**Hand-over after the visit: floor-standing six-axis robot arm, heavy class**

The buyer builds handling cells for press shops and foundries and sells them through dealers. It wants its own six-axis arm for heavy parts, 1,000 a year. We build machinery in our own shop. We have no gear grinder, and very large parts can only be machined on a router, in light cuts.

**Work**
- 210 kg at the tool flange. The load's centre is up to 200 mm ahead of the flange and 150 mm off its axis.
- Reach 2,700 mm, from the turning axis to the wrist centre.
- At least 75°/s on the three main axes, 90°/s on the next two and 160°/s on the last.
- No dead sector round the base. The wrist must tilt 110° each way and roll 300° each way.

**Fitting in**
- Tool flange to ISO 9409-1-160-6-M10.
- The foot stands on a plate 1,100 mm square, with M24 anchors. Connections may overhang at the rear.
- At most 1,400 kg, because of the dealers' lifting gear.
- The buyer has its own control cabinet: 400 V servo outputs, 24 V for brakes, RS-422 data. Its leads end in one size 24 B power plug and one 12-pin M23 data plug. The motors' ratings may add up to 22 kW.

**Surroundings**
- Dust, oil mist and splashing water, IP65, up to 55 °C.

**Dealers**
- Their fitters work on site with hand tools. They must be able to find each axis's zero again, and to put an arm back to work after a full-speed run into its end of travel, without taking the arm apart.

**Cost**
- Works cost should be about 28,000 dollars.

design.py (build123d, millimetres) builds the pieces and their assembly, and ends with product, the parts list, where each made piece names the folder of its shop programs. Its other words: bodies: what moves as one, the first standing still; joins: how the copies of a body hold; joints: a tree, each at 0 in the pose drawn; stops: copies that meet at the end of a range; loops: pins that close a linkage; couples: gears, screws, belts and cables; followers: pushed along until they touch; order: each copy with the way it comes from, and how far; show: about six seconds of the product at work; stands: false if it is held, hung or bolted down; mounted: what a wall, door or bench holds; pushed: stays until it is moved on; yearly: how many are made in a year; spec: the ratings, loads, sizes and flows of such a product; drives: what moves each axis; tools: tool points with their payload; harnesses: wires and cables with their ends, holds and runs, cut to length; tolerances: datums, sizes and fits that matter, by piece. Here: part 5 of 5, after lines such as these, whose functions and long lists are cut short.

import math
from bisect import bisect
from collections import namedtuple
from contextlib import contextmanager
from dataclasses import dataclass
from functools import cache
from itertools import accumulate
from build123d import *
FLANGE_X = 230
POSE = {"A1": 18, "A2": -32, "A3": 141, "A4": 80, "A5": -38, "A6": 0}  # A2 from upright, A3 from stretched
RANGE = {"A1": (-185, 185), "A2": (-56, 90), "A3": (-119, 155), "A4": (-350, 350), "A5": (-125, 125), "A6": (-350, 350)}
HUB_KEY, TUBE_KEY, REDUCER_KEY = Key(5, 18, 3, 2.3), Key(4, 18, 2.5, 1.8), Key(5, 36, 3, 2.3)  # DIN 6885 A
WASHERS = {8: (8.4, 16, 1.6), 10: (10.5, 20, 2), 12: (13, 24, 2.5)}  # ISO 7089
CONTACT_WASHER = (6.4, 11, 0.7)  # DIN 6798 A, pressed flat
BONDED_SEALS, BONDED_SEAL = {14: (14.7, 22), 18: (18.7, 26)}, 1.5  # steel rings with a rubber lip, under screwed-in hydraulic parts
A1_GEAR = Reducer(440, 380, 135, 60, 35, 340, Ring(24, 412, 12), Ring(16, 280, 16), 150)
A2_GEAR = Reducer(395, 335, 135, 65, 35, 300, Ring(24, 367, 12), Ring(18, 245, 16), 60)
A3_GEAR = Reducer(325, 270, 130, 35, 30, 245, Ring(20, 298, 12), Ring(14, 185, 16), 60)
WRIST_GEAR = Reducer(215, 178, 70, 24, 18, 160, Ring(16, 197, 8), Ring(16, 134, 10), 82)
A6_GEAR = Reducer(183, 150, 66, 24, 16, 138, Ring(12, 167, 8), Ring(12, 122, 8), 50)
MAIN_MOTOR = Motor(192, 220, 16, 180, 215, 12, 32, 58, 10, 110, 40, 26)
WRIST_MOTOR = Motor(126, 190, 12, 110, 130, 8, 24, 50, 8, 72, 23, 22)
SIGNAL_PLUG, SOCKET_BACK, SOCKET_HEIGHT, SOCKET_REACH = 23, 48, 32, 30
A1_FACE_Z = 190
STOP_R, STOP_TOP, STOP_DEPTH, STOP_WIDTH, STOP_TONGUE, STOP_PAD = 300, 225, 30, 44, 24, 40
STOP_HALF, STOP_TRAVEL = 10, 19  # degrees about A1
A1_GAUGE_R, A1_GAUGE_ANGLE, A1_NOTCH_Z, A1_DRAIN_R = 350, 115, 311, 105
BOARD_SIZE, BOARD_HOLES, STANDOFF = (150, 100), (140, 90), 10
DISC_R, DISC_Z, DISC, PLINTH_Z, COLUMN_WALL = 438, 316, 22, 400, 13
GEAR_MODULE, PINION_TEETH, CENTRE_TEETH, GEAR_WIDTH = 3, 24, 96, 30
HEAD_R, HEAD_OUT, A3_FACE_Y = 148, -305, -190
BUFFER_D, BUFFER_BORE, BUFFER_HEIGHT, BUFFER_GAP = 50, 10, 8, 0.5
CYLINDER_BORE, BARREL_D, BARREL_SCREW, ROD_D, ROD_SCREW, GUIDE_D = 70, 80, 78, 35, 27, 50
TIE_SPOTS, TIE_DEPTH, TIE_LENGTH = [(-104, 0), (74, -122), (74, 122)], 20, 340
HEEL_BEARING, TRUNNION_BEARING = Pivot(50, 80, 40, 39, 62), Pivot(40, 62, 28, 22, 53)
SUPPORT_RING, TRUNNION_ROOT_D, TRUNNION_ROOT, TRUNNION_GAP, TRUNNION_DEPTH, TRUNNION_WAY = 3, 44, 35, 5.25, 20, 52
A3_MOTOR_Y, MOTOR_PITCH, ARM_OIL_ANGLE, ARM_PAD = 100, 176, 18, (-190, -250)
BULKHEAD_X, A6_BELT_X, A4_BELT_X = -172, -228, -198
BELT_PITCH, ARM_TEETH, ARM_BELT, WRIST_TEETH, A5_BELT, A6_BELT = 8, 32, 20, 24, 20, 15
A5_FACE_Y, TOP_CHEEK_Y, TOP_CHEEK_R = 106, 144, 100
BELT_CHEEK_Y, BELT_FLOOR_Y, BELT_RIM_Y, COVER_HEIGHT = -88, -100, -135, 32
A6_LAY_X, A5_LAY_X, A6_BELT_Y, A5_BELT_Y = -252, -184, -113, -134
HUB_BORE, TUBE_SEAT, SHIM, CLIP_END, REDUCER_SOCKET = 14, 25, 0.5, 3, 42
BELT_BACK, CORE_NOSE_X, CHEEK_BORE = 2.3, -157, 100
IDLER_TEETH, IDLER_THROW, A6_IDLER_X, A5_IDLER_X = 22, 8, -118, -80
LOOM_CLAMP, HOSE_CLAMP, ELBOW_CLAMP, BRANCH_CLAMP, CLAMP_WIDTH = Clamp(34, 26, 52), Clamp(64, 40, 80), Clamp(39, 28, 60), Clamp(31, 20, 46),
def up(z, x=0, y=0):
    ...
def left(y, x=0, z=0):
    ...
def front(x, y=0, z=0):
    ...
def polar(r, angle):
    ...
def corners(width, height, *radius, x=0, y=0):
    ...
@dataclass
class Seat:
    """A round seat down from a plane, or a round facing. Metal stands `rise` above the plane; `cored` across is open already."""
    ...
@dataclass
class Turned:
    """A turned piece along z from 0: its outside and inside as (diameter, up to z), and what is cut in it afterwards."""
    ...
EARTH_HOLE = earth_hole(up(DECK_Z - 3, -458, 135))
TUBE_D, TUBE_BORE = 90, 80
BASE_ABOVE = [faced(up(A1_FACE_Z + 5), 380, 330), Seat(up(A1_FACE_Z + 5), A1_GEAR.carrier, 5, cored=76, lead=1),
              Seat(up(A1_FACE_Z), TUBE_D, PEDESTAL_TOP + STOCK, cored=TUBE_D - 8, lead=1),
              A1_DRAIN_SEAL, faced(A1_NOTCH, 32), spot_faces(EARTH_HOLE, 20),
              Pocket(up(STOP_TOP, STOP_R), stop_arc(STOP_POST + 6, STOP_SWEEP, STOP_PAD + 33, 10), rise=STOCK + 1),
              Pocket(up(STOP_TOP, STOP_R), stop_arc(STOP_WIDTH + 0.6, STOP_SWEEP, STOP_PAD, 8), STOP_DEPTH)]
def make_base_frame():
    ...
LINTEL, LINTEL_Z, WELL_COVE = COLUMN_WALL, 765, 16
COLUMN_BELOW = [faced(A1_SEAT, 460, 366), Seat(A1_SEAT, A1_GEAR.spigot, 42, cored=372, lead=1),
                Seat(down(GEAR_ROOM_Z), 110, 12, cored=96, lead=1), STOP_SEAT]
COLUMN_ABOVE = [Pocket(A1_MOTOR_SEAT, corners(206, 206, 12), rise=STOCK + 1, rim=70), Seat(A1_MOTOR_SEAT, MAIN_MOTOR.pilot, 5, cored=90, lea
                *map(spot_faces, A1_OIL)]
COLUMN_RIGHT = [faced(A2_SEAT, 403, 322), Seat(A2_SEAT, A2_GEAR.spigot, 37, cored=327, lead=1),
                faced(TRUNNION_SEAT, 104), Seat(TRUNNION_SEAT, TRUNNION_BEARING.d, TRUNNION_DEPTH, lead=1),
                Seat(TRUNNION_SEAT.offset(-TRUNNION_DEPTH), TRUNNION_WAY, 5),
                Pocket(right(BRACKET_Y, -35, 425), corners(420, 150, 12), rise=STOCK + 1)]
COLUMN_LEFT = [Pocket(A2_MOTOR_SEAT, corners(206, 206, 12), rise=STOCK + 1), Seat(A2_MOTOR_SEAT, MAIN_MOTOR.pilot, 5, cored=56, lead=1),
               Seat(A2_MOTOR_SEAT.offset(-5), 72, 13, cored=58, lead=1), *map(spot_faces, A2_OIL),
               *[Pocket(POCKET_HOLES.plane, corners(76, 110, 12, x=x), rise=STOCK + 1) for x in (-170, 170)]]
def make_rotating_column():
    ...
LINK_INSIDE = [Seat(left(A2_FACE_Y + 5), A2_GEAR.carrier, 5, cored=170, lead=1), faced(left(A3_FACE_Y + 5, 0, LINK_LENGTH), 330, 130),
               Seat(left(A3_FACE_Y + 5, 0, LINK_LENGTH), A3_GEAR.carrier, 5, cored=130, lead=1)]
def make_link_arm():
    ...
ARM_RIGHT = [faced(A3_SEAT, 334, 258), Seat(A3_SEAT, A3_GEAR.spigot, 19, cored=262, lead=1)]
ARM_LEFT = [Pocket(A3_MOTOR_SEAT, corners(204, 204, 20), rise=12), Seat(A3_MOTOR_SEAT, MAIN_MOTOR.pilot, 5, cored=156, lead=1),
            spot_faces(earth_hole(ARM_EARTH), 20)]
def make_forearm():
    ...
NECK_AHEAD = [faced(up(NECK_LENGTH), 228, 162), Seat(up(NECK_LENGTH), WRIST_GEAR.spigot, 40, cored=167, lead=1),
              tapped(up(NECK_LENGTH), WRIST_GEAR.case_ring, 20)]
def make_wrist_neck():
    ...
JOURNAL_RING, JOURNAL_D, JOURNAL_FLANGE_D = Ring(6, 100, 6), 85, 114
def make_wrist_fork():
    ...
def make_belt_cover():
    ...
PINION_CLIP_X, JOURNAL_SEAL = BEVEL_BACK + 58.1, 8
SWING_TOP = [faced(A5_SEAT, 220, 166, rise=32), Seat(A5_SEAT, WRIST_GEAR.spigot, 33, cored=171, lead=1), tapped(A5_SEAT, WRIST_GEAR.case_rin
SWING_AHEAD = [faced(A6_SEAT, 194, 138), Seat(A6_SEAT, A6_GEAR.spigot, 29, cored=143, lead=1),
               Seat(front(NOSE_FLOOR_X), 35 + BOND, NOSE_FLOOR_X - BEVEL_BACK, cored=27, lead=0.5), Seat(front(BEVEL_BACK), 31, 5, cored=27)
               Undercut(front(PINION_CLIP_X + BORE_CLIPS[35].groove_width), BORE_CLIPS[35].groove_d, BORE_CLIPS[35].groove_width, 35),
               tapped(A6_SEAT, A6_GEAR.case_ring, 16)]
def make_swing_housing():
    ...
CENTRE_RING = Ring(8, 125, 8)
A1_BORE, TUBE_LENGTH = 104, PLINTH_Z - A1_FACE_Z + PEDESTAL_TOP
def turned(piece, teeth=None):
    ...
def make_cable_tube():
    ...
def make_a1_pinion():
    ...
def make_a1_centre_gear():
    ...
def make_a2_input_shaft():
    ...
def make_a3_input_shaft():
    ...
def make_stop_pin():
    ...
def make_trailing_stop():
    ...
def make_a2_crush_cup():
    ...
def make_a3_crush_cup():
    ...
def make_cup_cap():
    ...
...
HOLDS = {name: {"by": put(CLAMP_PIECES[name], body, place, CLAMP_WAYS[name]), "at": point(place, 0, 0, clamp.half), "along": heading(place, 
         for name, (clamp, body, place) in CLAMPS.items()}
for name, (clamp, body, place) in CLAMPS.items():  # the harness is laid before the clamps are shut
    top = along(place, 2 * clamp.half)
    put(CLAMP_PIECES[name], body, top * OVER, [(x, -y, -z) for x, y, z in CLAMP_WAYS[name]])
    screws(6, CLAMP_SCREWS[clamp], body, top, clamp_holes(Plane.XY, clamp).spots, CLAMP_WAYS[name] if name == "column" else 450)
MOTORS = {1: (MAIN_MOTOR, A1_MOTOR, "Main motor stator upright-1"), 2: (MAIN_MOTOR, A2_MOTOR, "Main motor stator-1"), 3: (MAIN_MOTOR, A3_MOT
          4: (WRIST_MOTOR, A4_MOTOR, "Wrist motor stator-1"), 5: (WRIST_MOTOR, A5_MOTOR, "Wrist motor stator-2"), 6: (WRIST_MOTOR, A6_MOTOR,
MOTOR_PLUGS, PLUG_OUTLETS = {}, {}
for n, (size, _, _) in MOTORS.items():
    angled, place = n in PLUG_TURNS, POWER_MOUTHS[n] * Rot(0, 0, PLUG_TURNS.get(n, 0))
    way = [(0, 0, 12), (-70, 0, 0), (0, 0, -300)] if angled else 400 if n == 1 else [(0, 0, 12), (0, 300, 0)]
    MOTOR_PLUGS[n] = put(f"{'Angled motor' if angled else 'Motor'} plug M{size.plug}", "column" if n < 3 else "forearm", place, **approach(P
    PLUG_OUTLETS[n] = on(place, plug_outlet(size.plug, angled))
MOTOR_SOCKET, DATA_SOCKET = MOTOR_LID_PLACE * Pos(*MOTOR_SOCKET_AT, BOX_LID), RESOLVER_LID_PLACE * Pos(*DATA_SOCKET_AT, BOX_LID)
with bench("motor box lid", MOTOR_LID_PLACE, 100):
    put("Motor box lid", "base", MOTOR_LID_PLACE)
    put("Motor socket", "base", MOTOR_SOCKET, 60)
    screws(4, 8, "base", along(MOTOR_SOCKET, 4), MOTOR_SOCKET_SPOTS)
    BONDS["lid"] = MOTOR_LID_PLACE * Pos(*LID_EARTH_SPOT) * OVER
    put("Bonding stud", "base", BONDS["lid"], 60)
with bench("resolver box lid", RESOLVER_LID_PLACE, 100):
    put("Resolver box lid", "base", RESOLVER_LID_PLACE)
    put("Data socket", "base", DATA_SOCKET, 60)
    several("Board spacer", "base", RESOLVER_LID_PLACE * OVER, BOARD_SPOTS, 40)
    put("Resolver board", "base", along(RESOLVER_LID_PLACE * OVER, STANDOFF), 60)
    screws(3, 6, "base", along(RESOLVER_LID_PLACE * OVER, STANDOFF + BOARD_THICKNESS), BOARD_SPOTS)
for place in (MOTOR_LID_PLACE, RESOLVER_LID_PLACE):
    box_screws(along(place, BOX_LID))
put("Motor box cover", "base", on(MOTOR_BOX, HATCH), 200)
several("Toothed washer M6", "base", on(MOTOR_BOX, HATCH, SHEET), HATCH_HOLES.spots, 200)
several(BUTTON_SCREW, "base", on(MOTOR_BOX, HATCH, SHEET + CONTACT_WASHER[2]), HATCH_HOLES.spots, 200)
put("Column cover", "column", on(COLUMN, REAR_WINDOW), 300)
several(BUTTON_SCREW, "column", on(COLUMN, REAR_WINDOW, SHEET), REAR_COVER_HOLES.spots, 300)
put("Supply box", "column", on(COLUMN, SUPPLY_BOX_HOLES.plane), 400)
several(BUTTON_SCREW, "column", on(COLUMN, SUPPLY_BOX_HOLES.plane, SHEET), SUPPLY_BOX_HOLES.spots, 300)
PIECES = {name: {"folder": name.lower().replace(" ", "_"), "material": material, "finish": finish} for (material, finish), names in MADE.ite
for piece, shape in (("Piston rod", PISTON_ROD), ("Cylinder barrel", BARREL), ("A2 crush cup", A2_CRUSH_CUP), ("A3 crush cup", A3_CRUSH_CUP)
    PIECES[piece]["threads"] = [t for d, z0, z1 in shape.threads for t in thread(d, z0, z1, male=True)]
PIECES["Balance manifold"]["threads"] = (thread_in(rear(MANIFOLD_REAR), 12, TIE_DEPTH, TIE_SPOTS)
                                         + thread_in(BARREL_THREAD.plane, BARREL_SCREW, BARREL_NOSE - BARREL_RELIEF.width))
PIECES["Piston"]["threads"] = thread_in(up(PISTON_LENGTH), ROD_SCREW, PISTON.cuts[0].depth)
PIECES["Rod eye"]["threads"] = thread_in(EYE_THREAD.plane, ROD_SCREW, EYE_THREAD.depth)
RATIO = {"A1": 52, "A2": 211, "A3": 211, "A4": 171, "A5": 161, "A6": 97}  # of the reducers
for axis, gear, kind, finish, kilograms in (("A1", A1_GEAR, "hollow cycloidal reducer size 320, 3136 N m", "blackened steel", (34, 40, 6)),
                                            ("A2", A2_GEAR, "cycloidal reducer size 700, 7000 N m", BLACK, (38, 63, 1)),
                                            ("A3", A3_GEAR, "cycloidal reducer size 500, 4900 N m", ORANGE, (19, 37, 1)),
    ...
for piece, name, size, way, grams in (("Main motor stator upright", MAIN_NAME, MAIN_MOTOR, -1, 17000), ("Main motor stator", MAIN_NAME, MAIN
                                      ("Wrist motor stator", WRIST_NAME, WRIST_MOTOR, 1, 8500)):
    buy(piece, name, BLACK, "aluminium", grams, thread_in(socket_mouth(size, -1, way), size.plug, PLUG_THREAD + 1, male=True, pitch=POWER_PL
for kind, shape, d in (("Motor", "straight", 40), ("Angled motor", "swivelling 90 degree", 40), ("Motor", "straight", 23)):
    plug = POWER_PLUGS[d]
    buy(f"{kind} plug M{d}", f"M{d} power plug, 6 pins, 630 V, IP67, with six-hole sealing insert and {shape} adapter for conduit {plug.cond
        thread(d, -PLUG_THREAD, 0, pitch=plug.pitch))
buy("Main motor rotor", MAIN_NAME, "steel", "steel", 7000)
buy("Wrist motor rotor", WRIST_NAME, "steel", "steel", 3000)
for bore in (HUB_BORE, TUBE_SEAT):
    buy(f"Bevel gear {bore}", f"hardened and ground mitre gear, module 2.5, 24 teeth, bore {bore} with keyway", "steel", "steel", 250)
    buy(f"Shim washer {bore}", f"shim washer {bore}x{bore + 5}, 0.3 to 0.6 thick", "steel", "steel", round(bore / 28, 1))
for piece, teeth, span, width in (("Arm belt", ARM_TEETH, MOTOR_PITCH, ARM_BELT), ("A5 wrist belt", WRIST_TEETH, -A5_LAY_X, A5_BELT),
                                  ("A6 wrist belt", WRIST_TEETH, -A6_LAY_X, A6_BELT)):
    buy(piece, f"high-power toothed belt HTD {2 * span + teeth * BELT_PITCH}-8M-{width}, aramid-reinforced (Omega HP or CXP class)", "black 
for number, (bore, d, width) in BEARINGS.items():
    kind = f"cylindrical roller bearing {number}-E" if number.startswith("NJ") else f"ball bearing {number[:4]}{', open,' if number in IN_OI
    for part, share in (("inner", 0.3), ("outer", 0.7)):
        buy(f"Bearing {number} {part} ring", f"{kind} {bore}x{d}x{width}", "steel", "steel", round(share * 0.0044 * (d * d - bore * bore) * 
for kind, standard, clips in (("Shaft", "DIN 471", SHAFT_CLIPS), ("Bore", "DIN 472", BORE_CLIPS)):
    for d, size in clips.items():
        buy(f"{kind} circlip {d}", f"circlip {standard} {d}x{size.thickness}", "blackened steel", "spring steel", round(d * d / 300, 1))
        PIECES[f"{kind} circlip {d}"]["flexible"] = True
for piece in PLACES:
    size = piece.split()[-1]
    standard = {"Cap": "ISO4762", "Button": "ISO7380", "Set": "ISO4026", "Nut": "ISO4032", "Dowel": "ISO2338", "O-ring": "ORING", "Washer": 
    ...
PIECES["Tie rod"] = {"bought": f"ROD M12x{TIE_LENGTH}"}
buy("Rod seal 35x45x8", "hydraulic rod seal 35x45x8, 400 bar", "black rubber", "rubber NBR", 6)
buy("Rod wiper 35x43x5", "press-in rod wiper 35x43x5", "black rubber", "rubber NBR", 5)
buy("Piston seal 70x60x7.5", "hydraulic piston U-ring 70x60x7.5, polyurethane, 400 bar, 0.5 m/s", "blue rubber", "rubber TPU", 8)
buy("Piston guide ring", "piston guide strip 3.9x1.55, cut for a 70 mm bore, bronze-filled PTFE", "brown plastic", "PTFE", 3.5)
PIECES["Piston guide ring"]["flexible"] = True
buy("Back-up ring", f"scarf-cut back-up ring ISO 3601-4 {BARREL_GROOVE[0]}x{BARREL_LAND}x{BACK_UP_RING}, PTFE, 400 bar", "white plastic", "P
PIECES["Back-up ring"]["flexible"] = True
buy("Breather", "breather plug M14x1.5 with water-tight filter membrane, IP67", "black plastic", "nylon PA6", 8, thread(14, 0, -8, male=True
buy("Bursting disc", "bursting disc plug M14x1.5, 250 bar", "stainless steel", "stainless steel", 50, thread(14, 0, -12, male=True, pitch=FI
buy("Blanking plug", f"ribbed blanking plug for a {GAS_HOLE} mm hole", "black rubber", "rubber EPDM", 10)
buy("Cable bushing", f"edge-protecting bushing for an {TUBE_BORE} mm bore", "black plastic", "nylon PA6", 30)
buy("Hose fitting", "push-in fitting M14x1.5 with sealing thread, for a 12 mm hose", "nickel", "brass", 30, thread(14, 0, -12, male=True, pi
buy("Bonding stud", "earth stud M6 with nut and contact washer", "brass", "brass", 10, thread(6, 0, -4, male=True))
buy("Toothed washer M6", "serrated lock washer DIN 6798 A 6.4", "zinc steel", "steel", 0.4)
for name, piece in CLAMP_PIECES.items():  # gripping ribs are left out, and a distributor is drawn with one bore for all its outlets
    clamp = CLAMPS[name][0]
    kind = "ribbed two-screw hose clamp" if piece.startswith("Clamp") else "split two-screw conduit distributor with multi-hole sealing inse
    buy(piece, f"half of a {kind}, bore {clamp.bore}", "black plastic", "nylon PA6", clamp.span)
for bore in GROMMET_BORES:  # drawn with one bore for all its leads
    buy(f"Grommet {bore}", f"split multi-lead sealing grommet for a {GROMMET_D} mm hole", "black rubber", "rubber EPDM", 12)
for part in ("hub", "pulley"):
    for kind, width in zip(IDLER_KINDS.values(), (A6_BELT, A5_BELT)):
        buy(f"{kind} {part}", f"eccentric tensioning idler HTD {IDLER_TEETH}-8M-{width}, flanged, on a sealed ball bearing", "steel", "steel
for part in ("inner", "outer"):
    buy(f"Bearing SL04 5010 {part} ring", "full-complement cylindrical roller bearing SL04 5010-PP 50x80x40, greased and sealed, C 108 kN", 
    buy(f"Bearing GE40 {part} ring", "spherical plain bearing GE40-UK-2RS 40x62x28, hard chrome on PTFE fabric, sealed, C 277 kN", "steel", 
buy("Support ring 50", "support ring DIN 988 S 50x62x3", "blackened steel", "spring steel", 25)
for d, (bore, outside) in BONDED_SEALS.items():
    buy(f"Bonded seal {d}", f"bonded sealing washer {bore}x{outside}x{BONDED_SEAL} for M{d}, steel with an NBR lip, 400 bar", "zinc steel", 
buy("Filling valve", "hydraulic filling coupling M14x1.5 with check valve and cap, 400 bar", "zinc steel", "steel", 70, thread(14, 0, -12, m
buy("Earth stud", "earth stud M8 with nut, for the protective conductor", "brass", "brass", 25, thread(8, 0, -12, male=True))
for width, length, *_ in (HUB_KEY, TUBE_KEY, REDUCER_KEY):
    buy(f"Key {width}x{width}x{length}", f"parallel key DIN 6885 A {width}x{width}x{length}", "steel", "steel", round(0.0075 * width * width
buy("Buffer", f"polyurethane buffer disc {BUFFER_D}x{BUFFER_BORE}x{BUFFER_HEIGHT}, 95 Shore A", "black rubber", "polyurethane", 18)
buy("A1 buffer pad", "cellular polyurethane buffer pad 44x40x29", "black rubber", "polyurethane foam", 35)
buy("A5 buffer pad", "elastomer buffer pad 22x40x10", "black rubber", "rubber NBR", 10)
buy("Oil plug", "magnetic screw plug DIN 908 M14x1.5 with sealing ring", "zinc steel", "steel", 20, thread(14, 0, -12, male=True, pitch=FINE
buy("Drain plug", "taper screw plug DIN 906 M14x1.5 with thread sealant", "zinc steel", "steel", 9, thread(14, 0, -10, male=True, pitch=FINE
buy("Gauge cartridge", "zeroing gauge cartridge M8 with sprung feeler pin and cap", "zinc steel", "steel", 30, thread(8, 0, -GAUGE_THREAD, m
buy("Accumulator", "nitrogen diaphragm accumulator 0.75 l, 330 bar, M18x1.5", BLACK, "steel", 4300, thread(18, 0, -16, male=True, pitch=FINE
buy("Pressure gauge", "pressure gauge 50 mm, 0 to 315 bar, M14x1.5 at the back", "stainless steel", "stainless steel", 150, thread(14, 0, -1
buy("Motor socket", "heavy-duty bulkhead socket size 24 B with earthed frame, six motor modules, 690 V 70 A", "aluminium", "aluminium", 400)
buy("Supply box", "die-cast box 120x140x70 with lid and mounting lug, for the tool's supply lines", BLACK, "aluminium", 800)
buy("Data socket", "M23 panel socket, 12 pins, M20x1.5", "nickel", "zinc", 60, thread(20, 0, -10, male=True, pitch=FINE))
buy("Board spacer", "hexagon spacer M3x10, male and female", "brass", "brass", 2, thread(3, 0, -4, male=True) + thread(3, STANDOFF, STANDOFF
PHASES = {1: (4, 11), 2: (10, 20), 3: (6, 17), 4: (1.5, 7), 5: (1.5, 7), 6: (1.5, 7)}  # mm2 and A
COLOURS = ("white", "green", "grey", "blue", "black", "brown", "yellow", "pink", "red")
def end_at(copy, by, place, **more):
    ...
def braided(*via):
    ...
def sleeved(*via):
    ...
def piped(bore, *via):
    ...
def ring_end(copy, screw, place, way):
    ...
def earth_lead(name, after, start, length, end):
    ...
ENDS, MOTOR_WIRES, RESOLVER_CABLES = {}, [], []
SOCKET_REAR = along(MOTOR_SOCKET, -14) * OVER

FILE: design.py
for (n, (size, place, stator)), x in zip(MOTORS.items(), MODULE_XS):
    module = SOCKET_REAR * Pos(x, 0)
    ENDS[f"X30 module {n}"] = end_at("Motor socket-1", "ferrule", module, pins={str(pin): point(module, *spot) for pin, spot in enumerate(MODULE_PINS, 1)})
    ENDS[f"J{n + 1}"] = {"board": "Resolver board-1", "ref": f"J{n + 1}", "keyed": "numbered by axis"}
    keyed = "power and signal inserts differ; numbered by axis"
    ENDS[f"XM{n}"] = end_at(stator, f"M{size.plug}", PLUG_OUTLETS[n], drawn=MOTOR_PLUGS[n], keyed=keyed)
    ENDS[f"XP{n}"] = end_at(stator, f"M{SIGNAL_PLUG}", on(place, socket_mouth(size, 1, -1 if n == 1 else 1)), keyed=keyed)
    area, amps = PHASES[n]
    cores = [(f"U{n}", area, "brown", amps), (f"V{n}", area, "black", amps), ("PE", area, "green-yellow", 0),
             (f"BRAKE{n}+", 1, "red", 1.2), (f"BRAKE{n}-", 1, "blue", 1.2), (f"W{n}", area, "grey", amps)]
    MOTOR_WIRES += [[net, f"X30 module {n}.{pin}", f"XM{n}.{pin}", f"{mm2} mm2 {colour} flex 600 V", load] for pin, (net, mm2, colour, load) in enumerate(cores, 1)]
    RESOLVER_CABLES.append({"kind": "8x0.14 screened robot cable, twisted pairs, with drain wire", "from": f"J{n + 1}", "to": f"XP{n}",
                            "cores": [[net, str(pin), str(pin), colour, 0.05] for pin, (net, colour) in enumerate(zip(resolver_pins(n), COLOURS), 1)]})
FRAME_EARTHS = [end_at("Motor socket-1", "ferrule", SOCKET_REAR * Pos(side * FRAME_EARTH_X, 0)) for side in (-1, 1)]
BOND_ENDS = {name: ring_end(f"Bonding stud-{k}", 6, along(place, 6), (way, 0, 0)) for k, ((name, place), way) in enumerate(zip(BONDS.items(), (1, 1, 1, -1)), 1)}
ENDS["PE base"] = BOND_ENDS["harness"]
for name, body, height, angle in (("PE column", "column", 12, -100), ("PE column on", "column", 15, -60), ("PE link", "link arm", 12, -60),
                                  ("PE link on", "link arm", 15, -100), ("PE forearm", "forearm", 12, -90)):
    ENDS[name] = ring_end(EARTH_STUDS[body], 8, along(EARTHS[body], height), (*polar(1, angle), 0))
MOTOR_WIRES += [["PE", f"{start}.1", f"{end}.1", f"{mm2} mm2 green-yellow flex 600 V", 0]
                for start, end, mm2 in (("PE base", "PE column", 10), ("PE column on", "PE link", 6), ("PE link on", "PE forearm", 6))]

HARNESSES = [
    {"name": "Robot harness", "after": HOLDS["arm rear"]["by"], "ends": ENDS, "wires": MOTOR_WIRES, "cables": RESOLVER_CABLES,
     "holds": HOLDS | BREAKOUTS,
     "runs": [*[[f"X30 module {n}", length, "motor box"] for n, length in zip(MOTORS, (150, 150, 150, 155, 165, 175))],
              *[[f"J{n + 1}", length, "resolver box"] for n, length in zip(MOTORS, (204, 192, 181, 172, 164, 167))],
              braided("motor box", 154, "base"),
              ["resolver box", 154, "base"],
              braided("base", 1005, point(BASE, -110, 0, 52), point(BASE, -25, 0, 90), point(BASE, 0, 0, 170), point(BASE, 0, 0, PLINTH_Z), "column"),
              piped(17, "column", 560, point(COLUMN, 10, 55, 785), point(COLUMN, -25, 150, LINTEL_Z - 20), point(COLUMN, -210, 135, 785), "XM1"),
              ["column", 490, point(COLUMN, 0, 45, 775), point(COLUMN, -25, 95, LINTEL_Z - 20), point(COLUMN, -210, 75, 730), "XP1"],
              piped(17, "column", 305, point(COLUMN, 15, 55, 795), point(COLUMN, 85, 128, 750), "XM2"),
              ["column", 340, point(COLUMN, 60, 60, 800), point(COLUMN, 170, 120, 775), "XP2"],
              sleeved("column", 835, point(COLUMN, 20, 90, 810), point(COLUMN, 35, 185, 660), point(COLUMN, 110, 190, 490), point(COLUMN, 225, 110, 452), "plinth"),
              {"via": ["plinth", 860, point(COLUMN, 250, -230, 455), point(COLUMN, 350, -355, 600), point(COLUMN, 375, -300, 830), "link foot"], "cover": "conduit 48"},
              piped(29, "link foot", 870, point(LINK, 50, -320, 640), "link head"),
              {"via": ["link head", 785, point(LINK, 130, -400, 1200), point(ARM, 300, -270, 60), "arm top"], "cover": "conduit 29"},
              {"via": ["arm top", 420, point(ARM, 170, 120, 138), "arm side"], "cover": "conduit 29"},
              *[piped(bore, "arm side", length, plug) for plug, bore, length in (("XM3", 17, 205), ("XM4", 12, 250), ("arm rear", 23, 194))],
              *[["arm side", length, plug] for plug, length in (("XP3", 180), ("XP4", 255))],
              *[piped(12, "arm rear", length, plug) for plug, length in (("XM5", 150), ("XM6", 310))],
              ["PE base", 110, "motor box"], ["column", 125, "PE column"], ["column", 90, "PE column on"],
              ["PE link", 105, "link head"], ["PE link on", 105, "link head"], ["arm rear", 120, "PE forearm"],
              *[["arm rear", length, plug] for plug, length in (("XP5", 180), ("XP6", 350))]]},
    earth_lead("Lid earth lead", BOND_ENDS["lid"]["on"], FRAME_EARTHS[0], 165, BOND_ENDS["lid"]),
    earth_lead("Box earth lead", HOLDS["arm rear"]["by"], FRAME_EARTHS[1], 220, BOND_ENDS["plate"]),
    earth_lead("Base earth lead", "@boxes", BOND_ENDS["plate outside"], 140, ring_end("Earth stud-1", 8, on(BASE, EARTH_HOLE.plane, 12), (0, 1, 0))),
    {"name": "A1 drain hose", "after": "Hose fitting-2", "runs": [["sump", 375, "outlet"]],
     "ends": {name: end_at(f"Hose fitting-{k}", "fitting", along(place, 20)) for k, (name, place) in enumerate(zip(("sump", "outlet"), DRAIN_FITTINGS), 1)},
     "cables": [{"kind": "PU hose 12x9", "d": 12, "from": "sump", "to": "outlet"}]},
    {"name": "Data lead", "after": "Resolver board-1",
     "ends": {"J1": {"board": "Resolver board-1", "ref": "J1"}, "X31": end_at("Data socket-1", "solder", along(DATA_SOCKET, -10) * OVER, pitch=2.5)},
     "runs": [{"via": ["J1", 110, "X31"], "cover": "twisted"}],
     "wires": [[net, f"J1.{pin}", f"X31.{pin}", f"AWG24 {colour}", 0.5 if pin in (1, 4) else 0.05]
               for pin, (net, colour) in enumerate(zip(DATA_PINS, ("red", "white", "green", "black", "brown", "yellow")), 1)]},
]


def hinge(name, carrier, body, place, **more):
    return {"name": name, "type": "hinge", "on": carrier, "moves": body, "at": point(place), "axis": heading(place), **more}


def axis_joint(name, carrier, body, place):
    return hinge(name, carrier, body, place, range=[end - POSE[name] for end in RANGE[name]])


def shaft_joint(body, carrier, place):
    return hinge(body, carrier, body, place)


def geared(axis, follower, sign):
    return {"follows": follower, "drive": axis, "ratio": sign * RATIO[axis], "between": [f"{axis} reducer input-1", f"{axis} reducer output-1"], "unit": True}


def drive(axis, stator, rotor, rated, peak, speed, **more):
    return {"joint": axis, "by": [stator, rotor], "rated": rated, "peak": peak, "speed": speed, "brake": True, **more}


def go(seconds, **angles):
    return {"move": {axis: angle - POSE[axis] for axis, angle in angles.items()}, "seconds": seconds}


def registers(*cuts):
    """The bores that centre reducers and motors are held to H8."""
    sizes = [MAIN_MOTOR.pilot, WRIST_MOTOR.pilot, *[d for gear in (A1_GEAR, A2_GEAR, A3_GEAR, WRIST_GEAR, A6_GEAR) for d in (gear.spigot, gear.carrier)]]
    return {"features": [{"at": point(cut.plane.location, cut.d / 2, 0, -3), "size": "H8"} for cut in cuts if isinstance(cut, Seat) and cut.lead and cut.d in sizes]}


def copies(piece, part):
    return [place * part for place in PLACES[piece]]


if __name__ == "__main__":
    assembly = Compound(children=[
        *copies("Base frame", make_base_frame()),  # Base frame
        *copies("Cable tube", make_cable_tube()),  # Cable tube
        *copies("O-ring 101x2", o_ring(101, 2)),  # O-ring 101x2
        *copies("Earth stud", stud_part(8, 12, [(8, 0), (8, 12), (4, 12), (4, 22), (0, 22)])),  # Earth stud
        *copies("O-ring 15x2.5", o_ring(15, 2.5)),  # O-ring 15x2.5
        *copies("Hose fitting", hose_fitting()),  # Hose fitting
        *copies("Drain plug", socketed([*shank(14, 10), (0, 0)], 7, 5)),  # Drain plug
        *copies("A1 buffer pad", block(corners(STOP_WIDTH, STOP_PAD, 8), STOP_DEPTH - 1)),  # A1 buffer pad
        *copies("Trailing stop", make_trailing_stop()),  # Trailing stop
        *copies("Stop cover", make_stop_cover()),  # Stop cover
        *copies("Base band", make_base_band()),  # Base band
        *copies("Button screw with thread lock M6x10", button_screw()),  # Button screw with thread lock M6x10
        *copies("Rotating column", make_rotating_column()),  # Rotating column
        *copies("Lip seal 90x110x12", lip_seal(90, 110, 12)),  # Lip seal 90x110x12
        *copies("A1 reducer case", reducer_case(A1_GEAR)),  # A1 reducer case
        *copies("A1 reducer output", reducer_carrier(A1_GEAR, *A1_INPUT, way=A1_BORE, drain=A1_DRAIN_R)),  # A1 reducer output
        *copies("A1 reducer input", hollow_input(A1_GEAR, *A1_INPUT, 100, CENTRE_RING)),  # A1 reducer input
        *copies("O-ring 377x2", o_ring(377, 2)),  # O-ring 377x2
        *copies("A1 centre gear", make_a1_centre_gear()),  # A1 centre gear
        *copies("Cap screw with thread lock M8x30", cap_screw(8, 30)),  # Cap screw with thread lock M8x30
        *copies("Cap screw M12x55", cap_screw(12, 55)),  # Cap screw M12x55
        *copies("Stop pin", make_stop_pin()),  # Stop pin
        *copies("Cable bushing", turned(Turned([(TUBE_D - 2, 4), (TUBE_BORE + 0.08, 24)], [(TUBE_BORE - 10, 24)], edge=1.5))),  # Cable bushing
        *copies("Cap screw M16x60", cap_screw(16, 60)),  # Cap screw M16x60
        *copies("Main motor stator upright", motor_stator(MAIN_MOTOR, way=-1)),  # Main motor stator upright
        *copies("Main motor rotor", motor_rotor(MAIN_MOTOR)),  # Main motor rotor
        *copies("A1 pinion", make_a1_pinion()),  # A1 pinion
        *copies("Set screw with thread lock M6x6", set_screw(6, 6)),  # Set screw with thread lock M6x6
        *copies("Set screw with thread lock M8x20", set_screw(8, 20)),  # Set screw with thread lock M8x20
        *copies("Cap screw with thread lock M12x35", cap_screw(12, 35)),  # Cap screw with thread lock M12x35
        *copies("A2 reducer case", reducer_case(A2_GEAR)),  # A2 reducer case
        *copies("A2 reducer output", reducer_carrier(A2_GEAR, *A2_INPUT)),  # A2 reducer output
        *copies("A2 reducer input", splined_input(A2_GEAR, *A2_INPUT)),  # A2 reducer input
        *copies("O-ring 332x2", o_ring(332, 2)),  # O-ring 332x2
        *copies("Lip seal 55x72x8", lip_seal(55, 72, 8)),  # Lip seal 55x72x8
        *copies("Main motor stator", motor_stator(MAIN_MOTOR)),  # Main motor stator
        *copies("A2 input shaft", make_a2_input_shaft()),  # A2 input shaft
        *copies("Oil plug", oil_plug()),  # Oil plug
        *copies("Gauge cartridge", gauge_cartridge()),  # Gauge cartridge
        *copies("A2 crush cup", make_a2_crush_cup()),  # A2 crush cup
        *copies("A3 crush cup", make_a3_crush_cup()),  # A3 crush cup
        *copies("Cup cap", make_cup_cap()),  # Cup cap
        *copies("Buffer", turned(Turned([(BUFFER_D, BUFFER_HEIGHT)], [(BUFFER_BORE, BUFFER_HEIGHT)]))),  # Buffer
        *copies("Shoulder guard", make_shoulder_guard()),  # Shoulder guard
        *copies("Link arm", make_link_arm()),  # Link arm
        *copies("Heel pin", make_heel_pin()),  # Heel pin
        *copies("Forearm", make_forearm()),  # Forearm
        *copies("Lip seal 40x62x8", lip_seal(40, 62, 8)),  # Lip seal 40x62x8
        *copies("A3 reducer case", reducer_case(A3_GEAR)),  # A3 reducer case
        *copies("A3 reducer output", reducer_carrier(A3_GEAR, *A3_INPUT)),  # A3 reducer output
        *copies("A3 reducer input", splined_input(A3_GEAR, *A3_INPUT)),  # A3 reducer input
        *copies("O-ring 267x2", o_ring(267, 2)),  # O-ring 267x2
        *copies("A3 input shaft", make_a3_input_shaft()),  # A3 input shaft
        *copies("A4 hub pulley", make_a4_hub_pulley()),  # A4 hub pulley
        *copies("Bearing 6914 inner ring", bearing_ring("6914", inner=True)),  # Bearing 6914 inner ring
        *copies("Bearing 6914 outer ring", bearing_ring("6914", inner=False)),  # Bearing 6914 outer ring
        *copies("Bearing 6809 inner ring", bearing_ring("6809", inner=True)),  # Bearing 6809 inner ring
        *copies("Bearing 6809 outer ring", bearing_ring("6809", inner=False)),  # Bearing 6809 outer ring
        *copies("A6 hub pulley", make_a6_hub_pulley()),  # A6 hub pulley
        *copies("Hub spacer", make_hub_spacer()),  # Hub spacer
        *copies("Arm belt", belt(ARM_TEETH, MOTOR_PITCH, ARM_BELT)),  # Arm belt
        *copies("Dowel 8x24", turned(Turned([(8, 24)]))),  # Dowel 8x24
        *copies("Motor plate", make_motor_plate()),  # Motor plate
        *copies("Cap screw M8x30", cap_screw(8, 30)),  # Cap screw M8x30
        *copies("Wrist motor stator", motor_stator(WRIST_MOTOR)),  # Wrist motor stator
        *copies("Wrist motor rotor", motor_rotor(WRIST_MOTOR)),  # Wrist motor rotor
        *copies("A4 motor pulley", make_a4_motor_pulley()),  # A4 motor pulley
        *copies("Cap screw with thread lock M8x25", cap_screw(8, 25)),  # Cap screw with thread lock M8x25
        *copies("A5 coupling", make_a5_coupling()),  # A5 coupling
        *copies("A5 drive shaft", make_a5_drive_shaft()),  # A5 drive shaft
        *copies("Motor slide", make_motor_slide()),  # Motor slide
        *copies("Cap screw with thread lock M8x20", cap_screw(8, 20)),  # Cap screw with thread lock M8x20
        *copies("Washer M8", washer(*WASHERS[8])),  # Washer M8
        *copies("Belt window cover", make_belt_window_cover()),  # Belt window cover
        *copies("A6 motor pulley", make_a6_motor_pulley()),  # A6 motor pulley
        *copies("A6 drive shaft", make_a6_drive_shaft()),  # A6 drive shaft
        *copies("A4 drive shaft", make_a4_drive_shaft()),  # A4 drive shaft
        *copies("Wrist neck", make_wrist_neck()),  # Wrist neck
        *copies("Washer M12", washer(*WASHERS[12])),  # Washer M12
        *copies("Elbow cap", make_elbow_cap()),  # Elbow cap
        *copies("Wrist fork", make_wrist_fork()),  # Wrist fork
        *copies("A5 buffer pad", block(corners(22, 40, 4), 10)),  # A5 buffer pad
        *copies("Swing housing", make_swing_housing()),  # Swing housing
        *copies("A6 pinion shaft", make_a6_pinion_shaft()),  # A6 pinion shaft
        *copies("Long lay shaft", make_long_lay_shaft()),  # Long lay shaft
        *copies("Bearing 6202 inner ring", bearing_ring("6202", inner=True)),  # Bearing 6202 inner ring
        *copies("Bearing 6202 outer ring", bearing_ring("6202", inner=False)),  # Bearing 6202 outer ring
        *copies("Key 5x5x18", parallel_key(HUB_KEY)),  # Key 5x5x18
        *copies("Key 4x4x18", parallel_key(TUBE_KEY)),  # Key 4x4x18
        *copies("Key 5x5x36", parallel_key(REDUCER_KEY)),  # Key 5x5x36
        *copies("Shim washer 14", washer(HUB_BORE + 0.1, HUB_BORE + 5, SHIM)),  # Shim washer 14
        *copies("Shim washer 25", washer(TUBE_SEAT + 0.1, TUBE_SEAT + 5, SHIM)),  # Shim washer 25
        *copies("Shaft circlip 14", circlip(14)),  # Shaft circlip 14
        *copies("Shaft circlip 15", circlip(15)),  # Shaft circlip 15
        *copies("Shaft circlip 25", circlip(25)),  # Shaft circlip 25
        *copies("Bore circlip 24", circlip(24, inside=True)),  # Bore circlip 24
        *copies("Bore circlip 35", circlip(35, inside=True)),  # Bore circlip 35
        *copies("Bore circlip 52", circlip(52, inside=True)),  # Bore circlip 52
        *copies("Bevel gear 14", bevel_gear(HUB_BORE, HUB_KEY)),  # Bevel gear 14
        *copies("Bearing 6916 inner ring", bearing_ring("6916", inner=True)),  # Bearing 6916 inner ring
        *copies("Bearing 6916 outer ring", bearing_ring("6916", inner=False)),  # Bearing 6916 outer ring
        *copies("A6 reducer case", reducer_case(A6_GEAR)),  # A6 reducer case
        *copies("A6 reducer output", reducer_carrier(A6_GEAR, *WRIST_INPUT)),  # A6 reducer output
        *copies("A6 reducer input", keyed_input(A6_GEAR)),  # A6 reducer input
        *copies("O-ring 147x2", o_ring(147, 2)),  # O-ring 147x2
        *copies("Tool flange", make_tool_flange()),  # Tool flange
        *copies("Cap screw M8x35", cap_screw(8, 35)),  # Cap screw M8x35
        *copies("A5 reducer case", reducer_case(WRIST_GEAR)),  # A5 reducer case
        *copies("A5 reducer output", reducer_carrier(WRIST_GEAR, *WRIST_INPUT, pilot=True)),  # A5 reducer output
        *copies("A5 reducer input", keyed_input(WRIST_GEAR)),  # A5 reducer input
        *copies("O-ring 175x2", o_ring(175, 2)),  # O-ring 175x2
        *copies("Pilot cap", make_pilot_cap()),  # Pilot cap
        *copies("Washer M10", washer(*WASHERS[10])),  # Washer M10
        *copies("A4 gauge holder", make_a4_gauge_holder()),  # A4 gauge holder
        *copies("A6 gauge holder", make_a6_gauge_holder()),  # A6 gauge holder
        *copies("Cap screw with thread lock M5x16", cap_screw(5, 16)),  # Cap screw with thread lock M5x16
        *copies("Cap screw M10x45", cap_screw(10, 45)),  # Cap screw M10x45
        *copies("A5 journal", make_a5_journal()),  # A5 journal
        *copies("A6 sleeve", make_a6_sleeve()),  # A6 sleeve
        *copies("Bearing 6205 inner ring", bearing_ring("6205", inner=True)),  # Bearing 6205 inner ring
        *copies("Bearing 6205 outer ring", bearing_ring("6205", inner=False)),  # Bearing 6205 outer ring
        *copies("Bearing NJ205 inner ring", bearing_ring("NJ205", inner=True)),  # Bearing NJ205 inner ring
        *copies("Bearing NJ205 outer ring", bearing_ring("NJ205", inner=False)),  # Bearing NJ205 outer ring
        *copies("Bearing NJ202 inner ring", bearing_ring("NJ202", inner=True)),  # Bearing NJ202 inner ring
        *copies("Bearing NJ202 outer ring", bearing_ring("NJ202", inner=False)),  # Bearing NJ202 outer ring
        *copies("Bevel gear 25", bevel_gear(TUBE_SEAT, TUBE_KEY)),  # Bevel gear 25
        *copies("Lip seal 85x110x8", lip_seal(85, 110, JOURNAL_SEAL)),  # Lip seal 85x110x8
        *copies("Journal shim", make_journal_shim()),  # Journal shim
        *copies("Lip seal 30x42x7", lip_seal(30, 42, 7)),  # Lip seal 30x42x7
        *copies("Lip seal 30x52x7", lip_seal(30, 52, 7)),  # Lip seal 30x52x7
        *copies("Lip seal 16x22x4", lip_seal(16, 22, 4)),  # Lip seal 16x22x4
        *copies("Cap screw with thread lock M6x16", cap_screw(6, 16)),  # Cap screw with thread lock M6x16
        *copies("A5 cross shaft", make_a5_cross_shaft()),  # A5 cross shaft
        *copies("Bearing 6202-2RS inner ring", bearing_ring("6202-2RS", inner=True)),  # Bearing 6202-2RS inner ring
        *copies("Bearing 6202-2RS outer ring", bearing_ring("6202-2RS", inner=False)),  # Bearing 6202-2RS outer ring
        *copies("Wrist pulley", make_wrist_pulley()),  # Wrist pulley
        *copies("A5 wrist pulley", make_a5_wrist_pulley()),  # A5 wrist pulley
        *copies("Bearing cup", make_bearing_cup()),  # Bearing cup
        *copies("Bearing 6005 inner ring", bearing_ring("6005", inner=True)),  # Bearing 6005 inner ring
        *copies("Bearing 6005 outer ring", bearing_ring("6005", inner=False)),  # Bearing 6005 outer ring
        *copies("A6 input tube", make_a6_input_tube()),  # A6 input tube
        *copies("Bearing 6901 inner ring", bearing_ring("6901", inner=True)),  # Bearing 6901 inner ring
        *copies("Bearing 6901 outer ring", bearing_ring("6901", inner=False)),  # Bearing 6901 outer ring
        *copies("A5 input shaft", make_a5_input_shaft()),  # A5 input shaft
        *copies("Lay shaft block", make_lay_shaft_block()),  # Lay shaft block
        *copies("Short lay shaft", make_short_lay_shaft()),  # Short lay shaft
        *copies("Lip seal 15x26x7", lip_seal(15, 26, 7)),  # Lip seal 15x26x7
        *copies("Cap screw M6x20", cap_screw(6, 20)),  # Cap screw M6x20

        *copies("A6 wrist belt", belt(WRIST_TEETH, -A6_LAY_X, A6_BELT, A6_IDLER_X)),  # A6 wrist belt
        *copies("A5 wrist belt", belt(WRIST_TEETH, -A5_LAY_X, A5_BELT, A5_IDLER_X)),  # A5 wrist belt
        *copies("Short idler post", make_short_idler_post()),  # Short idler post
        *copies("Idler hub", idler(A6_BELT, hub=True)),  # Idler hub
        *copies("Idler pulley", idler(A6_BELT, hub=False)),  # Idler pulley
        *copies("Wide idler hub", idler(A5_BELT, hub=True)),  # Wide idler hub
        *copies("Wide idler pulley", idler(A5_BELT, hub=False)),  # Wide idler pulley
        *copies("Cap screw with thread lock M6x40", cap_screw(6, 40)),  # Cap screw with thread lock M6x40
        *copies("Long idler post", make_long_idler_post()),  # Long idler post
        *copies("Cap screw with thread lock M6x60", cap_screw(6, 60)),  # Cap screw with thread lock M6x60
        *copies("Belt cover", make_belt_cover()),  # Belt cover
        *copies("Cap screw M5x20", cap_screw(5, 20)),  # Cap screw M5x20
        *copies("A4 reducer case", reducer_case(WRIST_GEAR)),  # A4 reducer case
        *copies("A4 reducer output", reducer_carrier(WRIST_GEAR, *A4_INPUT, way=44, through=True, pilot=True)),  # A4 reducer output
        *copies("A4 reducer input", hollow_input(WRIST_GEAR, *A4_INPUT, 44, A4_HUB_RING)),  # A4 reducer input
        *copies("Cap screw M10x90", cap_screw(10, 90)),  # Cap screw M10x90
        *copies("Bearing 6808 inner ring", bearing_ring("6808", inner=True)),  # Bearing 6808 inner ring
        *copies("Bearing 6808 outer ring", bearing_ring("6808", inner=False)),  # Bearing 6808 outer ring
        *copies("A4 input hub", make_a4_input_hub()),  # A4 input hub
        *copies("Cap screw with thread lock M5x20", cap_screw(5, 20)),  # Cap screw with thread lock M5x20
        *copies("Bearing SL04 5010 inner ring", pivot_ring(HEEL_BEARING, inner=True)),  # Bearing SL04 5010 inner ring
        *copies("Bearing SL04 5010 outer ring", pivot_ring(HEEL_BEARING, inner=False)),  # Bearing SL04 5010 outer ring
        *copies("Bearing GE40 inner ring", pivot_ring(TRUNNION_BEARING, inner=True, spherical=True)),  # Bearing GE40 inner ring
        *copies("Bearing GE40 outer ring", pivot_ring(TRUNNION_BEARING, inner=False, spherical=True)),  # Bearing GE40 outer ring
        *copies("Support ring 50", washer(HEEL_BEARING.bore + 0.2, 62, SUPPORT_RING)),  # Support ring 50
        *copies("Bonded seal 14", washer(*BONDED_SEALS[14], BONDED_SEAL)),  # Bonded seal 14
        *copies("Bonded seal 18", washer(*BONDED_SEALS[18], BONDED_SEAL)),  # Bonded seal 18
        *copies("Balance manifold", make_balance_manifold()),  # Balance manifold
        *copies("Trunnion pin", make_trunnion_pin()),  # Trunnion pin
        *copies("Rod guide", make_rod_guide()),  # Rod guide
        *copies("O-ring 47x2", o_ring(47, 2)),  # O-ring 47x2
        *copies("Rod seal 35x45x8", lip_seal(35, 45, 8)),  # Rod seal 35x45x8
        *copies("Piston rod", make_piston_rod()),  # Piston rod
        *copies("Piston", make_piston()),  # Piston
        *copies("Piston seal 70x60x7.5", u_ring(SEAL_GROOVE[0], CYLINDER_BORE, 7.5)),  # Piston seal 70x60x7.5
        *copies("Piston guide ring", guide_ring()),  # Piston guide ring
        *copies("Rod wiper 35x43x5", lip_seal(35, 43, 5)),  # Rod wiper 35x43x5
        *copies("Cylinder barrel", make_cylinder_barrel()),  # Cylinder barrel
        *copies("Back-up ring", back_up_ring()),  # Back-up ring
        *copies("O-ring 76x2", o_ring(76, 2)),  # O-ring 76x2
        *copies("Accumulator", accumulator()),  # Accumulator
        *copies("Tie rod", stud_part(12, TIE_LENGTH, [(0, 0)])),  # Tie rod
        *copies("Balance casing", make_balance_casing()),  # Balance casing
        *copies("Balance end plate", make_balance_end_plate()),  # Balance end plate
        *copies("Nut M12", hex_part(18, 10.8, 12, 10.8)),  # Nut M12
        *copies("Breather", stud_part(14, 8, [(10, 0), (10, 9, 3), (0, 9)])),  # Breather
        *copies("Blanking plug", turned(Turned([(GAS_HOLE + 6, 2), (GAS_HOLE, 14)], [(0, 3), (GAS_HOLE - 6, 14)]))),  # Blanking plug
        *copies("Bursting disc", stud_part(14, 12, [(10.5, 0), (10.5, 14, 1), (3, 14), (3, 4), (0, 4)])),  # Bursting disc
        *copies("Filling valve", stud_part(14, 12, [(9.5, 0), (9.5, 8), (8, 8), (8, 16), (10, 16), (10, 30, 2), (0, 30)])),  # Filling valve
        *copies("Pressure gauge", stud_part(14, 12, [(11, 0), (11, 10), (25, 10), (25, 36, 2), (22, 36), (22, 33), (0, 33)])),  # Pressure gauge
        *copies("Rod eye", make_rod_eye()),  # Rod eye
        *copies("Dowel 12x36", turned(Turned([(12, 36)]))),  # Dowel 12x36
        *copies("Trunnion bracket", make_trunnion_bracket()),  # Trunnion bracket
        *copies("Cap screw M16x50", cap_screw(16, 50)),  # Cap screw M16x50
        *copies("Heel disc", make_heel_disc()),  # Heel disc
        *copies("Cap screw with thread lock M10x120", cap_screw(10, 120)),  # Cap screw with thread lock M10x120
        *copies("Connector plate", make_connector_plate()),  # Connector plate
        *copies("Clamp carrier", make_clamp_carrier()),  # Clamp carrier
        *copies("Bonding stud", stud_part(6, 4, [(6.5, 0), (6.5, 6), (3, 6), (3, 16), (0, 16)])),  # Bonding stud
        *copies("Toothed washer M6", washer(*CONTACT_WASHER)),  # Toothed washer M6
        *copies("Grommet 29", grommet(29)),  # Grommet 29
        *copies("Grommet 17", grommet(17)),  # Grommet 17
        *copies("Motor box", make_motor_box()),  # Motor box
        *copies("Motor box cover", make_motor_box_cover()),  # Motor box cover
        *copies("Cap screw M6x16", cap_screw(6, 16)),  # Cap screw M6x16
        *copies("Resolver box", make_resolver_box()),  # Resolver box
        *copies("Cap screw M8x16", cap_screw(8, 16)),  # Cap screw M8x16
        *copies("Clamp half 34", clamp_half(LOOM_CLAMP)),  # Clamp half 34
        *copies("Clamp half 64", clamp_half(HOSE_CLAMP)),  # Clamp half 64
        *copies("Clamp half 39", clamp_half(ELBOW_CLAMP)),  # Clamp half 39
        *copies("Distributor half 39", clamp_half(ELBOW_CLAMP)),  # Distributor half 39
        *copies("Distributor half 31", clamp_half(BRANCH_CLAMP)),  # Distributor half 31
        *copies("Motor plug M40", motor_plug(40)),  # Motor plug M40
        *copies("Angled motor plug M40", motor_plug(40, angled=True)),  # Angled motor plug M40
        *copies("Motor plug M23", motor_plug(23)),  # Motor plug M23
        *copies("Cap screw M6x65", cap_screw(6, 65)),  # Cap screw M6x65
        *copies("Cap screw M6x90", cap_screw(6, 90)),  # Cap screw M6x90
        *copies("Cap screw M6x50", cap_screw(6, 50)),  # Cap screw M6x50
        *copies("Motor box lid", make_motor_box_lid()),  # Motor box lid
        *copies("Motor socket", motor_socket()),  # Motor socket
        *copies("Cap screw M4x8", cap_screw(4, 8)),  # Cap screw M4x8
        *copies("Resolver box lid", make_resolver_box_lid()),  # Resolver box lid
        *copies("Data socket", stud_part(20, 10, [(14, 0), (14, 5), (11.5, 5), (11.5, 24), (10, 24), (10, 12), (0, 12)])),  # Data socket
        *copies("Board spacer", hex_part(5.5, STANDOFF, 3, 6, stud=4)),  # Board spacer
        *copies("Resolver board", make_resolver_board()),  # Resolver board
        *copies("Cap screw M3x6", cap_screw(3, 6)),  # Cap screw M3x6
        *copies("Column cover", make_column_cover()),  # Column cover
        *copies("Supply box", supply_box()),  # Supply box
    ])

product = {
    "name": "Six-axis heavy-duty industrial robot arm, 210 kg payload",
    "yearly": 1000,
    "pieces": PIECES,
    "bodies": BODIES,
    "joins": JOINS,
    "joints": [
        axis_joint("A1", "base", "column", on(COLUMN, up(A1_FACE_Z + 60))),
        axis_joint("A2", "column", "link arm", on(LINK, left(0))),
        axis_joint("A3", "link arm", "forearm", on(ARM, left(A3_FACE_Y + 60))),  # at full fold the controller keeps the belt cover turned away from the link
        axis_joint("A4", "forearm", "fork", along(A4_OUTPUT, -35)),
        axis_joint("A5", "fork", "hand", on(FORK, left(0))),
        axis_joint("A6", "hand", "flange", along(A6_OUTPUT, -35)),
        shaft_joint("A1 input", "column", CENTRE_PLACE),
        shaft_joint("A1 rotor", "column", A1_MOTOR * OVER),
        shaft_joint("A2 rotor", "column", A2_MOTOR * OVER),
        shaft_joint("A3 rotor", "forearm", A3_MOTOR * OVER),
        shaft_joint("A4 shaft", "forearm", on(QUILLS, front(BULKHEAD_X))),
        shaft_joint("A4 rotor", "forearm", A4_MOTOR),
        # Shafts that lie on a wrist axis are counted from the link whose gears they drive, though they also run in bearings of the link before
        shaft_joint("A5 input", "hand", SLEEVE_APEX),
        shaft_joint("A5 lay shaft", "fork", A5_LAY),
        shaft_joint("A5 rotor", "fork", CORE_APEX),
        shaft_joint("A6 input", "hand", PINION_APEX),
        shaft_joint("A6 sleeve", "hand", SLEEVE_APEX),
        shaft_joint("A6 lay shaft", "fork", A6_LAY),
        shaft_joint("A6 shaft", "fork", TUBE_APEX),
        shaft_joint("A6 rotor", "forearm", A6_MOTOR * OVER),
        *[shaft_joint(f"{axis} idler", "fork", place) for axis, place in IDLERS.items()],
        hinge("balance swing", "column", "balance cylinder", on(BALANCE, left(0))),
        {"name": "balance stroke", "type": "slide", "on": "balance cylinder", "moves": "balance rod", "at": point(BALANCE), "axis": heading(BALANCE, 1, 0, 0)},
        hinge("trailing stop", "base", "trailing stop", on(BASE, up(STOP_TOP - STOP_DEPTH / 2)), range=[-STOP_TRAVEL, STOP_TRAVEL]),
    ],
    "stops": [{"joint": "trailing stop", "at": side * STOP_TRAVEL, "between": ["Trailing stop-1", f"A1 buffer pad-{k}"]} for k, side in ((1, -1), (2, 1))],
    "followers": [{"joint": "trailing stop", "between": ["Trailing stop-1", "Stop pin-1"], "pushed": True}],
    "loops": [{"between": ["balance rod", "link arm"], "at": point(ROD), "axis": heading(ROD, 0, 1, 0)}],
    "couples": [
        geared("A1", "A1 input", -1),
        {"follows": "A1 rotor", "drive": "A1 input", "ratio": -CENTRE_TEETH / PINION_TEETH, "between": ["A1 pinion-1", "A1 centre gear-1"]},
        geared("A2", "A2 rotor", 1),
        geared("A3", "A3 rotor", -1),
        geared("A4", "A4 shaft", -1),
        {"follows": "A4 rotor", "drive": "A4 shaft", "between": ["A4 motor pulley-1", "A4 hub pulley-1"], "belt": "Arm belt-1"},
        geared("A5", "A5 input", -1),
        {"follows": "A5 lay shaft", "drive": "A5 input", "between": [LAY_PULLEYS["A5"], CROSS_PULLEY], "belt": "A5 wrist belt-1"},
        {"follows": "A5 rotor", "drive": "A5 lay shaft", "ratio": -1, "between": [CORE_GEAR, LAY_GEARS["A5"]]},
        geared("A6", "A6 input", -1),
        {"follows": "A6 sleeve", "drive": "A6 input", "ratio": -1, "between": [SLEEVE_GEAR, A6_PINION]},
        {"follows": "A6 lay shaft", "drive": "A6 sleeve", "between": [LAY_PULLEYS["A6"], "A6 sleeve-1"], "belt": "A6 wrist belt-1"},
        {"follows": "A6 shaft", "drive": "A6 lay shaft", "ratio": -1, "between": [TUBE_GEAR, LAY_GEARS["A6"]]},
        {"follows": "A6 rotor", "drive": "A6 shaft", "between": ["A6 motor pulley-1", "A6 hub pulley-1"], "belt": "Arm belt-2"},
        *[{"follows": f"{axis} idler", "drive": f"{axis} lay shaft", "between": [f"{IDLER_KINDS[axis]} pulley-1", LAY_PULLEYS[axis]], "belt": f"{axis} wrist belt-1"}
          for axis in IDLERS],
    ],
    "drives": [
        drive("A1", "Main motor stator upright-1", "Main motor rotor-1", 3100, 7800, 86),
        drive("A2", "Main motor stator-1", "Main motor rotor-2", 5700, 16000, 84),  # without the counterbalance
        drive("A3", "Main motor stator-2", "Main motor rotor-3", 4900, 12000, 84),
        drive("A4", "Wrist motor stator-1", "Wrist motor rotor-1", 1250, 2500, 100),
        drive("A5", "Wrist motor stator-2", "Wrist motor rotor-2", 1250, 2500, 110, **{"with": "A4"}),
        drive("A6", "Wrist motor stator-3", "Wrist motor rotor-3", 600, 1500, 184, **{"with": "A5"}),  # its motor turns with A4 too
    ],
    "tools": [{"on": "Tool flange-1", "at": point(TOOL, FLANGE_X, 0, 0), "payload_kg": 210}],
    "harnesses": HARNESSES,
    "order": BENCHES[0],

    "tolerances": {
        "Base frame": registers(*BASE_ABOVE),
        "Rotating column": registers(*COLUMN_BELOW, *COLUMN_ABOVE, *COLUMN_RIGHT, *COLUMN_LEFT),
        "Link arm": registers(*LINK_INSIDE),
        "Forearm": registers(*ARM_RIGHT, *ARM_LEFT),
        "Motor plate": registers(*MOTOR_PLATE_CUTS),
        "Motor slide": registers(*MOTOR_SLIDE.cuts),
        "Wrist neck": registers(*NECK_AHEAD),
        "Wrist fork": {"datums": [[75, A5_FACE_Y, 0], [CHEEK_BORE / 2, A5_FACE_Y + 10, 0]],
                       "features": [{"at": [CHEEK_BORE / 2, A5_FACE_Y + 10, 0], "size": "H7"}, {"at": [JOURNAL_D / 2, BELT_FLOOR_Y + 6, 0], "size": "H7", "position": 0.05}]},
        "Swing housing": registers(*SWING_TOP, *SWING_AHEAD),
        # Dowel holes are reamed through both pieces when these are first bolted up; here each piece's own program reams them
        "together": [["Forearm", "Motor plate"], ["Forearm", "Wrist neck"], ["Rotating column", "Trunnion bracket"]],
    },
    "show": [
        go(1.4, A1=-30, A2=35, A3=85, A4=0, A5=60, A6=0),
        go(1.0, A2=0, A3=80, A5=100),
        go(1.8, A1=110, A2=-10, A3=55, A4=90, A5=-60, A6=200),
        go(1.4, A1=160, A2=45, A3=60, A4=0, A5=75, A6=90),
        go(1.9, **POSE),
    ],
    "stands": False,
    "mounted": ["Base frame-1"],
    "spec": {"grams": 1267000, "volts": 400, "watts": 22000, "ip": 65, "ambient": 55, "mates": [["Tool flange-1", "PCD 160"]]},  # watts: the six motors' ratings together
}
